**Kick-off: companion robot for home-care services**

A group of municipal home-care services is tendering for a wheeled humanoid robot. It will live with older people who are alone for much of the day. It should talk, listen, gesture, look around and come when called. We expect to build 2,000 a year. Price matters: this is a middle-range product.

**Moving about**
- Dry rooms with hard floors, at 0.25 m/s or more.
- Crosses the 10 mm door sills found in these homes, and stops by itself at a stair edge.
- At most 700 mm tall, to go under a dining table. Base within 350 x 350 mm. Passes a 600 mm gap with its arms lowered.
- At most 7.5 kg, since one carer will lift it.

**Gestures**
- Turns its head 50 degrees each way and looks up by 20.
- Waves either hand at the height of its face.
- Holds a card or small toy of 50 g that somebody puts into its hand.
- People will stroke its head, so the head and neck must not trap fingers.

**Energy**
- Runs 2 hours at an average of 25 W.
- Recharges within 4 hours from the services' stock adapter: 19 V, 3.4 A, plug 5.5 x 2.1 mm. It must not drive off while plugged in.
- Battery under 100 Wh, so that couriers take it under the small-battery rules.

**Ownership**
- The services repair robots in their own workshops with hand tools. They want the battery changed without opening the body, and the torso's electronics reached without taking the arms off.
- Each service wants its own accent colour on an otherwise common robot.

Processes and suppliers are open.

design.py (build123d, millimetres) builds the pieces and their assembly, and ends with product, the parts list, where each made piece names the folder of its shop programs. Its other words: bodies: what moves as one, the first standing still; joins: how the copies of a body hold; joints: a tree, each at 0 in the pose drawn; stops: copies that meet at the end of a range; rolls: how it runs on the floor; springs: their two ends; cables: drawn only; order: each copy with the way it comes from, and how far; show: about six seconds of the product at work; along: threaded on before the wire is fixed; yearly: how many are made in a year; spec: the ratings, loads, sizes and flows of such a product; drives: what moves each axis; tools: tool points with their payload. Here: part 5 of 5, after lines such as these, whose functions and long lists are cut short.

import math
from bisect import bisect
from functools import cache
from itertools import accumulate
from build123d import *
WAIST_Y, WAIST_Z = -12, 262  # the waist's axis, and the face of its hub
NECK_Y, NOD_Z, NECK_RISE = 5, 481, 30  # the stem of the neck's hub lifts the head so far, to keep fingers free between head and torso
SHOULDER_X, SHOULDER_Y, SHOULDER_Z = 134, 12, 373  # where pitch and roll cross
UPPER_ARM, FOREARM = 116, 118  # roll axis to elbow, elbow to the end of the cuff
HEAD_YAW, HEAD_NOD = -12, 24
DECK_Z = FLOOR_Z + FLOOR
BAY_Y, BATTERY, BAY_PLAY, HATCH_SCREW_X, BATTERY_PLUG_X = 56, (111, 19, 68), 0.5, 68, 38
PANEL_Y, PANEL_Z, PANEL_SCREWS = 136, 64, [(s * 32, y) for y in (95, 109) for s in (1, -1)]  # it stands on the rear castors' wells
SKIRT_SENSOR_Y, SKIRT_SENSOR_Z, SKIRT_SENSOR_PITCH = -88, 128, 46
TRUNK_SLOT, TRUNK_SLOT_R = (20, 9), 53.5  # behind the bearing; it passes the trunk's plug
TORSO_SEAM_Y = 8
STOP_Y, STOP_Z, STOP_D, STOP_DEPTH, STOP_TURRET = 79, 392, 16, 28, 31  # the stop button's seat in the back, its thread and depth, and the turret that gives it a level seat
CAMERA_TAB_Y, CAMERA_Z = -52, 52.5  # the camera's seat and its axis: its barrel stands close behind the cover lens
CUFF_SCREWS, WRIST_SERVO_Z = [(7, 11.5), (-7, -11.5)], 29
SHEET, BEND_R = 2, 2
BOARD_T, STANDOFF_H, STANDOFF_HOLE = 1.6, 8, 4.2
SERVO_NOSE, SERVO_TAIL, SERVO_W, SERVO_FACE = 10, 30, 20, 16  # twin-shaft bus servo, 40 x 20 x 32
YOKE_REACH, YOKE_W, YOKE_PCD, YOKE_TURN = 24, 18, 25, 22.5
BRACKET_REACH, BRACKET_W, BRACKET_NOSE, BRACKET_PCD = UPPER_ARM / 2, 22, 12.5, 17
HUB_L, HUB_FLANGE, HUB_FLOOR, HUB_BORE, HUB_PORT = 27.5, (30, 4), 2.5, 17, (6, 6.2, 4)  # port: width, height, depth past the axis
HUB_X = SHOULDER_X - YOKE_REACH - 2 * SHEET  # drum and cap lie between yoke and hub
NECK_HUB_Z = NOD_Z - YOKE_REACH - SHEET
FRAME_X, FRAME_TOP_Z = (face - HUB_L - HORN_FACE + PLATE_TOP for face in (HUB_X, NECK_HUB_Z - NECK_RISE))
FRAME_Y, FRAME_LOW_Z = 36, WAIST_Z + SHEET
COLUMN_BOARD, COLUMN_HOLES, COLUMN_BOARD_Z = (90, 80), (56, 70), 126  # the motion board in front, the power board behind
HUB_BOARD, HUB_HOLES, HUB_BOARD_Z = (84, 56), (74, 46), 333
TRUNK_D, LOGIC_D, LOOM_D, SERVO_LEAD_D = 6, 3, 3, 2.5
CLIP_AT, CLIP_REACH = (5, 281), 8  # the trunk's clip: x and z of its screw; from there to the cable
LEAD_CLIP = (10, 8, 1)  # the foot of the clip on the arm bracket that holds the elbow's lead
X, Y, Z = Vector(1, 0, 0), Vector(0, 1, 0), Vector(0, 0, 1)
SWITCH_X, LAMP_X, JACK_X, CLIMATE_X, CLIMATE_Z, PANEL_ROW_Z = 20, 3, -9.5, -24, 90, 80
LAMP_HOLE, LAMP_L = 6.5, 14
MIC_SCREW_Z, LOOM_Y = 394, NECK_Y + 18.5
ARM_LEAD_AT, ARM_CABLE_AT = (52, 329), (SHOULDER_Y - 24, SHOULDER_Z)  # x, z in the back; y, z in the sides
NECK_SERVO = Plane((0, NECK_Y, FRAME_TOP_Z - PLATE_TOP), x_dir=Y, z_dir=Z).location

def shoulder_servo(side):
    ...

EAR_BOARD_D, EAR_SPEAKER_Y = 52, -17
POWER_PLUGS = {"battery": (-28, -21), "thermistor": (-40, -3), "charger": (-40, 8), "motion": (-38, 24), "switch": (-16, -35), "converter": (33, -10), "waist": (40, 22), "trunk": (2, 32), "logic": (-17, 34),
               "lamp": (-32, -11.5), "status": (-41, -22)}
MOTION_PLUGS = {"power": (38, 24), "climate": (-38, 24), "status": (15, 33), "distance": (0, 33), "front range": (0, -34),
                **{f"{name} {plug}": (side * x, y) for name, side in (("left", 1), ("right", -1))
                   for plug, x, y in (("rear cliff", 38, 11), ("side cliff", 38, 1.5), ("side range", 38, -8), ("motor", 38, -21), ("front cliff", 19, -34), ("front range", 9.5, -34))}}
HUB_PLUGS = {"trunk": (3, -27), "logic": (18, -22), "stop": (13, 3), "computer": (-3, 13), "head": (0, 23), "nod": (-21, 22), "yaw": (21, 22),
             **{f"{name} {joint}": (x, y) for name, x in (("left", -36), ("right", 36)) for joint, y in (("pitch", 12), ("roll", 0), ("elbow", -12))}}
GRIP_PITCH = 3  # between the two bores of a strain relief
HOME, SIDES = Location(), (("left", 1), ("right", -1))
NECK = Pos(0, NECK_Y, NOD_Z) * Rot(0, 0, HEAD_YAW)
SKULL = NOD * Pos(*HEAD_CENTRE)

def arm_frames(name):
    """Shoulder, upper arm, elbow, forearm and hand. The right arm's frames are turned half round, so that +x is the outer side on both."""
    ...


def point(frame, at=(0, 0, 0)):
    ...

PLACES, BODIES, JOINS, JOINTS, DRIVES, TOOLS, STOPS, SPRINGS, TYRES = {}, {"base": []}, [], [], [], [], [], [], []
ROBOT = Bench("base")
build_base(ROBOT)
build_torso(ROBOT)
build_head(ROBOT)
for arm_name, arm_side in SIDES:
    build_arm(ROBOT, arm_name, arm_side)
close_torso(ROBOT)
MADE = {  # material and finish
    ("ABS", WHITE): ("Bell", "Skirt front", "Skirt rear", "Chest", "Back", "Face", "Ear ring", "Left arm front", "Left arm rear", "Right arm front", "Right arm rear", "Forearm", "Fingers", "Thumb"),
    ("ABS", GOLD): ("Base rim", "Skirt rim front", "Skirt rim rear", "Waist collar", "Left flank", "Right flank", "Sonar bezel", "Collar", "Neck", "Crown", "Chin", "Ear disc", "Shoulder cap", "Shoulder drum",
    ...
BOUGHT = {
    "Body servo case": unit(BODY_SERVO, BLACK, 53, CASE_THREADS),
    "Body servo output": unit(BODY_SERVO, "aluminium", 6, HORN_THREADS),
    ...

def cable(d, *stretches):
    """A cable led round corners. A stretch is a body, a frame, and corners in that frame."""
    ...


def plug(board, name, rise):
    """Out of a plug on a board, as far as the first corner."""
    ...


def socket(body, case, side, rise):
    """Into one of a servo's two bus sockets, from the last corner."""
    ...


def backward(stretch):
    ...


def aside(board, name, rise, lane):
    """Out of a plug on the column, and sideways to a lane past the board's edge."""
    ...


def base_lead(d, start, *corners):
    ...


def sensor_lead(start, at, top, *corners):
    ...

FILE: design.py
def base_cables():
    cliff, ranges, pack_top = PLACES["Cliff sensor"], PLACES["Range sensor"], DECK_Z + BATTERY[2]
    level = {name: COLUMN_BOARD_Z + y for name, (_, y) in {**POWER_PLUGS, **MOTION_PLUGS}.items()}
    for name, d, rise, x in (("battery", 5, 52, BATTERY_PLUG_X - 2), ("thermistor", 2, 44, BATTERY_PLUG_X + 9)):  # the loops let the pack come out to be unplugged
        start = plug("Power board", name, rise)
        _, y, _ = point(start[1], start[-1])
        yield base_lead(d, [start], (x, y, 139), (x, BAY_Y, 139), (x, BAY_Y, pack_top))
    yield base_lead(2.5, [plug("Power board", "switch", 45)], (SWITCH_X, 100, PANEL_ROW_Z), (SWITCH_X, PANEL_Y - 17, PANEL_ROW_Z))
    yield base_lead(3, aside("Power board", "charger", 9, 62), (62, 92, 100), (JACK_X, 92, 94), (JACK_X, 108, PANEL_ROW_Z), (JACK_X, PANEL_Y - 13, PANEL_ROW_Z))
    yield base_lead(6, aside("Power board", "converter", 28, -72), (-72, -28, level["converter"]), (21, -28, COLUMN_BOARD_Z), (21, 4, COLUMN_BOARD_Z))
    yield cable(3.5, *aside("Power board", "motion", 12, 60), *map(backward, aside("Motion board", "power", 6, 60)[::-1]))
    yield cable(2, *aside("Power board", "status", 9, 54), *map(backward, aside("Motion board", "status", 6, 52)[::-1]))
    yield base_lead(2, aside("Power board", "lamp", 12, LAMP_X), (LAMP_X, 104, 112), (LAMP_X, 104, PANEL_ROW_Z), (LAMP_X, PANEL_Y - LAMP_L, PANEL_ROW_Z))
    yield cable(SERVO_LEAD_D, *aside("Power board", "waist", 9, -58), ("base", HOME, (-58, WAIST_Y, level["waist"]), (-44, WAIST_Y, 180)), socket("base", PLACES["Body servo case"][0], -1, 14))
    yield base_lead(2, aside("Motion board", "climate", 6, -53), (-53, 60, 156), (-53, 96, 100), (CLIMATE_X, 108, CLIMATE_Z - 12), (CLIMATE_X, PANEL_Y - 7, CLIMATE_Z - 12))
    yield base_lead(2, [plug("Motion board", "distance", 6)], (0, -70, SKIRT_SENSOR_Z), (0, SKIRT_SENSOR_Y + 2, SKIRT_SENSOR_Z))
    yield sensor_lead([plug("Motion board", "front range", 40)], ranges[0], 10, (0, -130, 72))
    for k, (name, side) in enumerate(SIDES):
        yield cable(3, *aside("Motion board", f"{name} motor", 10, side * 58), ("base", HOME, (side * 58, -22, 78)), (f"{name} wheel arm", PLACES["Gear motor"][k], (0, -44, -60), (0, -21, -60)))
        yield sensor_lead([plug("Motion board", f"{name} front cliff", 26)], cliff[k], 2, (side * 28, -118, 66))
        yield sensor_lead([plug("Motion board", f"{name} front range", 36)], ranges[1 + k], 10, (side * 66, -106, 72), (side * 108, -100, 66))
        yield sensor_lead(aside("Motion board", f"{name} side range", 6, side * 74), ranges[3 + k], 10, (side * 118, -56, 98), (side * 124, -50, 48))
        yield sensor_lead(aside("Motion board", f"{name} side cliff", 5, side * 62), cliff[2 + k], 2, (side * 102, -90, 74))
        yield sensor_lead(aside("Motion board", f"{name} rear cliff", 5, side * 52), cliff[4 + k], 2, (side * 80, 0, 134), (side * 72, 90, 90), (side * 104, 104, 66))
    clip = Vector(CLIP_AT[0] - CLIP_REACH, FRAME_Y - SHEET + STANDOFF_H + (TRUNK_D + BOARD_T) / 2, CLIP_AT[1])
    slot_y, socket_y = WAIST_Y + TRUNK_SLOT_R, point(PLACES["Hub board"][0], (0, 0, BOARD_T + 2))[1]
    # The trunk and the logic lead hang in a bow behind the column, which takes the waist's turn.
    yield cable(TRUNK_D, plug("Power board", "trunk", 36), ("base", HOME, (-2, 76, 194)), ("torso", HOME, (-2, slot_y - 2, 194), (-2, slot_y, WAIST_Z), clip - Z * 9, (clip.X, socket_y, HUB_BOARD_Z + HUB_PLUGS["trunk"][1])))
    yield cable(LOGIC_D, plug("Power board", "logic", 26), ("base", HOME, (14, 66, 192)), ("torso", HOME, (6, slot_y, 192), (4.5, slot_y, 268), (12, 52, 290), (-4, 66, 296)), backward(plug("Hub board", "logic", 16)))


def torso_cables():
    computer = PLACES["Computer"][0]
    yield cable(2.5, plug("Hub board", "computer", 12), ("torso", HOME, (8, 62, 370), (15, 8, 370)), ("torso", computer, (15, 23.5, 20), (15, 23.5, 9)))
    yield cable(SERVO_LEAD_D, plug("Hub board", "yaw", 10), ("torso", HOME, (-18, 60, 375), (-18, -36, 375)), socket("torso", NECK_SERVO, -1, 11))
    # The stop button's lead is long enough to be plugged while the back is still held off its seat.
    yield cable(2, plug("Hub board", "stop", 8), ("torso", HOME, (-13, 58, 378), (-10, 44, STOP_Z), (0, 44, STOP_Z), (0, STOP_Y - STOP_DEPTH, STOP_Z)))
    # These three leads hang in loops, so that they are plugged while the chest or flank is still held off its seat.
    yield cable(2, ("torso", PLACES["Presence sensor"][0], (0, -6, BOARD_T), (0, -6, 20)), ("torso", HOME, (0, -56, 280), (-18, -28, 280), (-18, -28, 332)), ("torso", computer, (-36, 6, 30), (-36, 6, 5)))
    for k, (_, side) in enumerate(SIDES):
        yield cable(2, ("torso", PLACES["Sonar"][k], (0, 0, -13), (0, 0, -30)), ("torso", HOME, (side * 40, -44, 280), (side * 38, -12, 280)),
                    ("torso", computer, (side * 35, -6, 40), (side * 35, -6, 6.5 + 1.5 * side)))
        for dy in (0.7, -0.7):
            yield cable(1.2, ("torso", HOME, (side * (FRAME_X + 6), TORSO_SEAM_Y + dy, 406), (side * 58, TORSO_SEAM_Y + dy, 404), (side * 36, 4 + dy, 380)),
                        ("torso", computer, (side * (22 + dy), 23.5, 22 - dy), (side * (22 + dy), 23.5, 9)))


def up_the_neck(name, x):
    """From the hub board through its strain relief, the hub's port and the yoke's grommet."""
    port_z = NECK_HUB_Z - NECK_RISE - HUB_L + HUB_PORT[1]
    return (plug("Hub board", name, 12), ("torso", HOME, (x, 62, 377), (x, LOOM_Y, 377), (x, LOOM_Y, FRAME_TOP_Z - SHEET), (x, LOOM_Y, port_z), (x, NECK_Y, port_z)), ("neck", NECK, (x, 0, -14), (3 * x, -19, -13)))


def head_cables():
    yield cable(LOOM_D, *up_the_neck("head", -GRIP_PITCH / 2), ("head", SKULL, (-8, -22, -44), (-38, -8, -26), (-38, -8, 8)), backward(plug("Eye board", "loom", 10)))
    yield cable(SERVO_LEAD_D, *up_the_neck("nod", GRIP_PITCH / 2), ("head", SKULL, (6, -14, -20)), socket("head", PLACES["Light servo case"][1], 1, 12))
    yield cable(2, plug("Eye board", "camera", 10), ("head", SKULL, *[(x, CAMERA_TAB_Y - 1, CAMERA_Z - 7) for x in (30, 9)]))
    for k, (name, side) in enumerate(SIDES):
        ear = PLACES["Ear board"][k]
        loop = [(side * 46, -30, -48), (side * 46, 24, -48), (side * 32, 24, -14)]  # it lets the plug come out through the ear, to meet its board outside the head
        yield cable(2, plug("Eye board", f"{name} ear", 14), ("head", SKULL, *loop), ("head", ear, (0, 0, -38), (0, 0, -0.5)))
        for s in (0.5, -0.5):  # the speaker's two wires, long enough to be plugged before the disc goes in
            yield cable(0.8, ("head", ear, (-s, EAR_SPEAKER_Y + 2, 3), (-s, s - 11, 3), (13 - s, s - 11, 3), (13 - s, 13 - s, 3), (s - 13, 13 - s, 3), (s - 13, 3 * s - 3, 4), (-8, 3 * s - 3, 5.5)))


def arm_cables(k, name, side):
    shoulder, upper, elbow, forearm, _ = arm_frames(name)
    roll_case, elbow_case, bone = PLACES["Body servo case"][3 + k], PLACES["Light servo case"][2 + k], f"{name} upper arm"
    port_x, (lead_x, lead_z), (wall_y, wall_z), half = HUB_X - HUB_L + HUB_PORT[1], ARM_LEAD_AT, ARM_CABLE_AT, GRIP_PITCH / 2

    def to_grommet(joint, dx, dz, y):
        return plug("Hub board", f"{name} {joint}", 10), ("torso", HOME, (side * (lead_x + dx), 60, lead_z + dz), (side * (lead_x + dx), y, lead_z + dz))

    def through_hub(joint, s):
        corners = [(lead_x + 8 - s * half, wall_y), (FRAME_X - SHEET, wall_y), (port_x, wall_y), (port_x, SHOULDER_Y)]
        return (*to_grommet(joint, -s * half, -1, wall_y), ("torso", HOME, *[(side * x, y, wall_z + s * half) for x, y in corners]), (f"{name} shoulder", shoulder, (-YOKE_REACH - 2, 0, s * half), (-15, 0, s * half)))

    yield cable(SERVO_LEAD_D, *to_grommet("pitch", 0, 1.6, SHOULDER_Y), socket("torso", shoulder_servo(side), -1, 0)[:2] + ((2.5 - SERVO_TAIL, 0, -6),))
    yield cable(SERVO_LEAD_D, *through_hub("roll", 1), (bone, upper, (-16, -side * 6, -49)), socket(bone, roll_case, 1, 19))
    clip_z = SHEET - BRACKET_REACH + LEAD_CLIP[2] + SERVO_LEAD_D / 2
    loop = [(-14, side * 5, -18), (-17, side * 7, -37), (20, side * 7, -37), (20, 0, clip_z), (-19, 0, clip_z)]  # under the roll servo: it pays out as the arm is raised sideways
    yield cable(SERVO_LEAD_D, *through_hub("elbow", -1), (bone, upper, *loop, (-19, side * 2, -72)), socket(bone, elbow_case, side, 14))
    slack = [(0, 0, -42), (28, 0, -42), (28, 0, -60), (4, 0, -60)]  # it pays out as the elbow folds
    yield cable(2, backward(socket(bone, elbow_case, -side, 10)), (bone, elbow, (15, -side * 5, 40), (15, 0, -9)), (f"{name} forearm", forearm, (1, 0, -18), *slack, (4, 0, WRIST_SERVO_Z + 15.3 - FOREARM)))

# Electrics
#   11.1 V   battery, 2 A in use. With every drive stalled at once it gives 23 A at 9.6 V (converter 17.6, wheels 4, logic 1.4); a blocked or forced servo lets go after
#            two seconds. XT60 plug and 2.5 mm2 wire to the power board: 30 A fuse, then three transistors that the main switch turns on, in series with the stop button, and which cut every drive
#   19 V     rear socket, from a 3.4 A adapter, 5 A fuse. It takes over the robot's load through a diode, and three transistors then part the pack from that load, so the
#            charger on the power board (12.6 V; it reads the pack's thermistor) gives the pack its whole 2 A, with the robot on or off. The rear lamp is amber
#            while it charges, dark when the pack is full, and red at a fault. The status lead tells the motion board the same, and that the cord is in:
#            four gates then brake both wheels, whatever the controller asks, as they do if that lead is off
#   wheels   5 A fuse, VH plug (10 A), and one DRV8871 each on the motion board, limited to 2 A; the six-core motor lead brings the encoder back
#   7.4 V    converter, 25 A, for eleven bus servos: 0.3 A each running, 0.75 A at rated torque, and at stall 2.5 A (body), 1.5 A (light) or 1 A (wrist), 20.5 A in all.
#            The waist hangs on the power board. The trunk (20 A fuse, XT60, 2.5 mm2) takes 18 A to the hub board for neck yaw, nod, and each arm's pitch, roll, and
#            elbow with wrist. No servo lead (XH, 3 A; 0.34 mm2) carries more than 2.5 A, and each has its own self-resetting fuse, which trips at 3 A
#   5 V      base, 1 A regulator on the motion board: controller, encoders, six cliff, five range, one distance and one climate sensor, each on its own lead
#   5 V      torso, 2 A regulator on the hub board, fed from the battery by the logic lead (2 A fuse), which also carries the bus and the stop button's loop: computer (which takes both sonars,
#            both microphones and the presence sensor), and by the head loom (SH, 1 A; fuse trips at 1 A) the eye board, which feeds the camera and both ear boards
#   ground   one screw of the hub board ties it to the torso frame
# All leads are threaded with their plugs on: a servo's (10 x 4) and the loom's (9 x 3) pass the hubs' ports and the 12 mm holes, and the trunk's the slot in the waist collar.
CABLES = [*base_cables(), *torso_cables(), *head_cables(), *(lead for k, arm in enumerate(SIDES) for lead in arm_cables(k, *arm))]

product = {
    "name": "Home robot",
    "yearly": 2000,
    "pieces": {**{name: {"folder": name.lower().replace(" ", "_"), "material": material, "finish": finish} for (material, finish), names in MADE.items() for name in names}, **BOUGHT},
    "bodies": BODIES,
    "joins": JOINS,
    "joints": JOINTS,  # each range is for the joint alone; the controller keeps a low arm off the skirt and the bell
    "stops": STOPS,
    "springs": SPRINGS,
    "drives": DRIVES,
    "tools": TOOLS,  # the hands are fixed mittens for gestures; the payload is a card or small toy
    "rolls": {"along": [0, -1, 0], "wheels": TYRES},
    "cables": CABLES,
    "order": ROBOT.steps,
    "show": [
        {"move": {"roll": 200, "neck nod": -HEAD_NOD, "neck yaw": 35}, "seconds": 1.5},
        {"light": True, "move": {"waist": 20, "right shoulder pitch": 110, "right shoulder roll": 15, "right elbow": 60, "right wrist": -50, "left shoulder pitch": -25, "left shoulder roll": -15}, "seconds": 1.5},
        {"move": {"right elbow": 15, "right shoulder roll": 35, "right wrist": 40, "neck yaw": -30, "neck nod": -10}, "seconds": 0.8},
        {"move": {"right elbow": 60, "right shoulder roll": 15, "waist": -20, "left shoulder pitch": 40, "left elbow": 55, "left wrist": -90}, "seconds": 1.2},
        {"move": {joint["name"]: 0 for joint in JOINTS if "range" in joint}, "seconds": 1.5},
    ],
    "spec": {"grams": 6500, "size": [None, None, 630], "volts": 11.1, "watts": 25, "run_hours": 2},
}
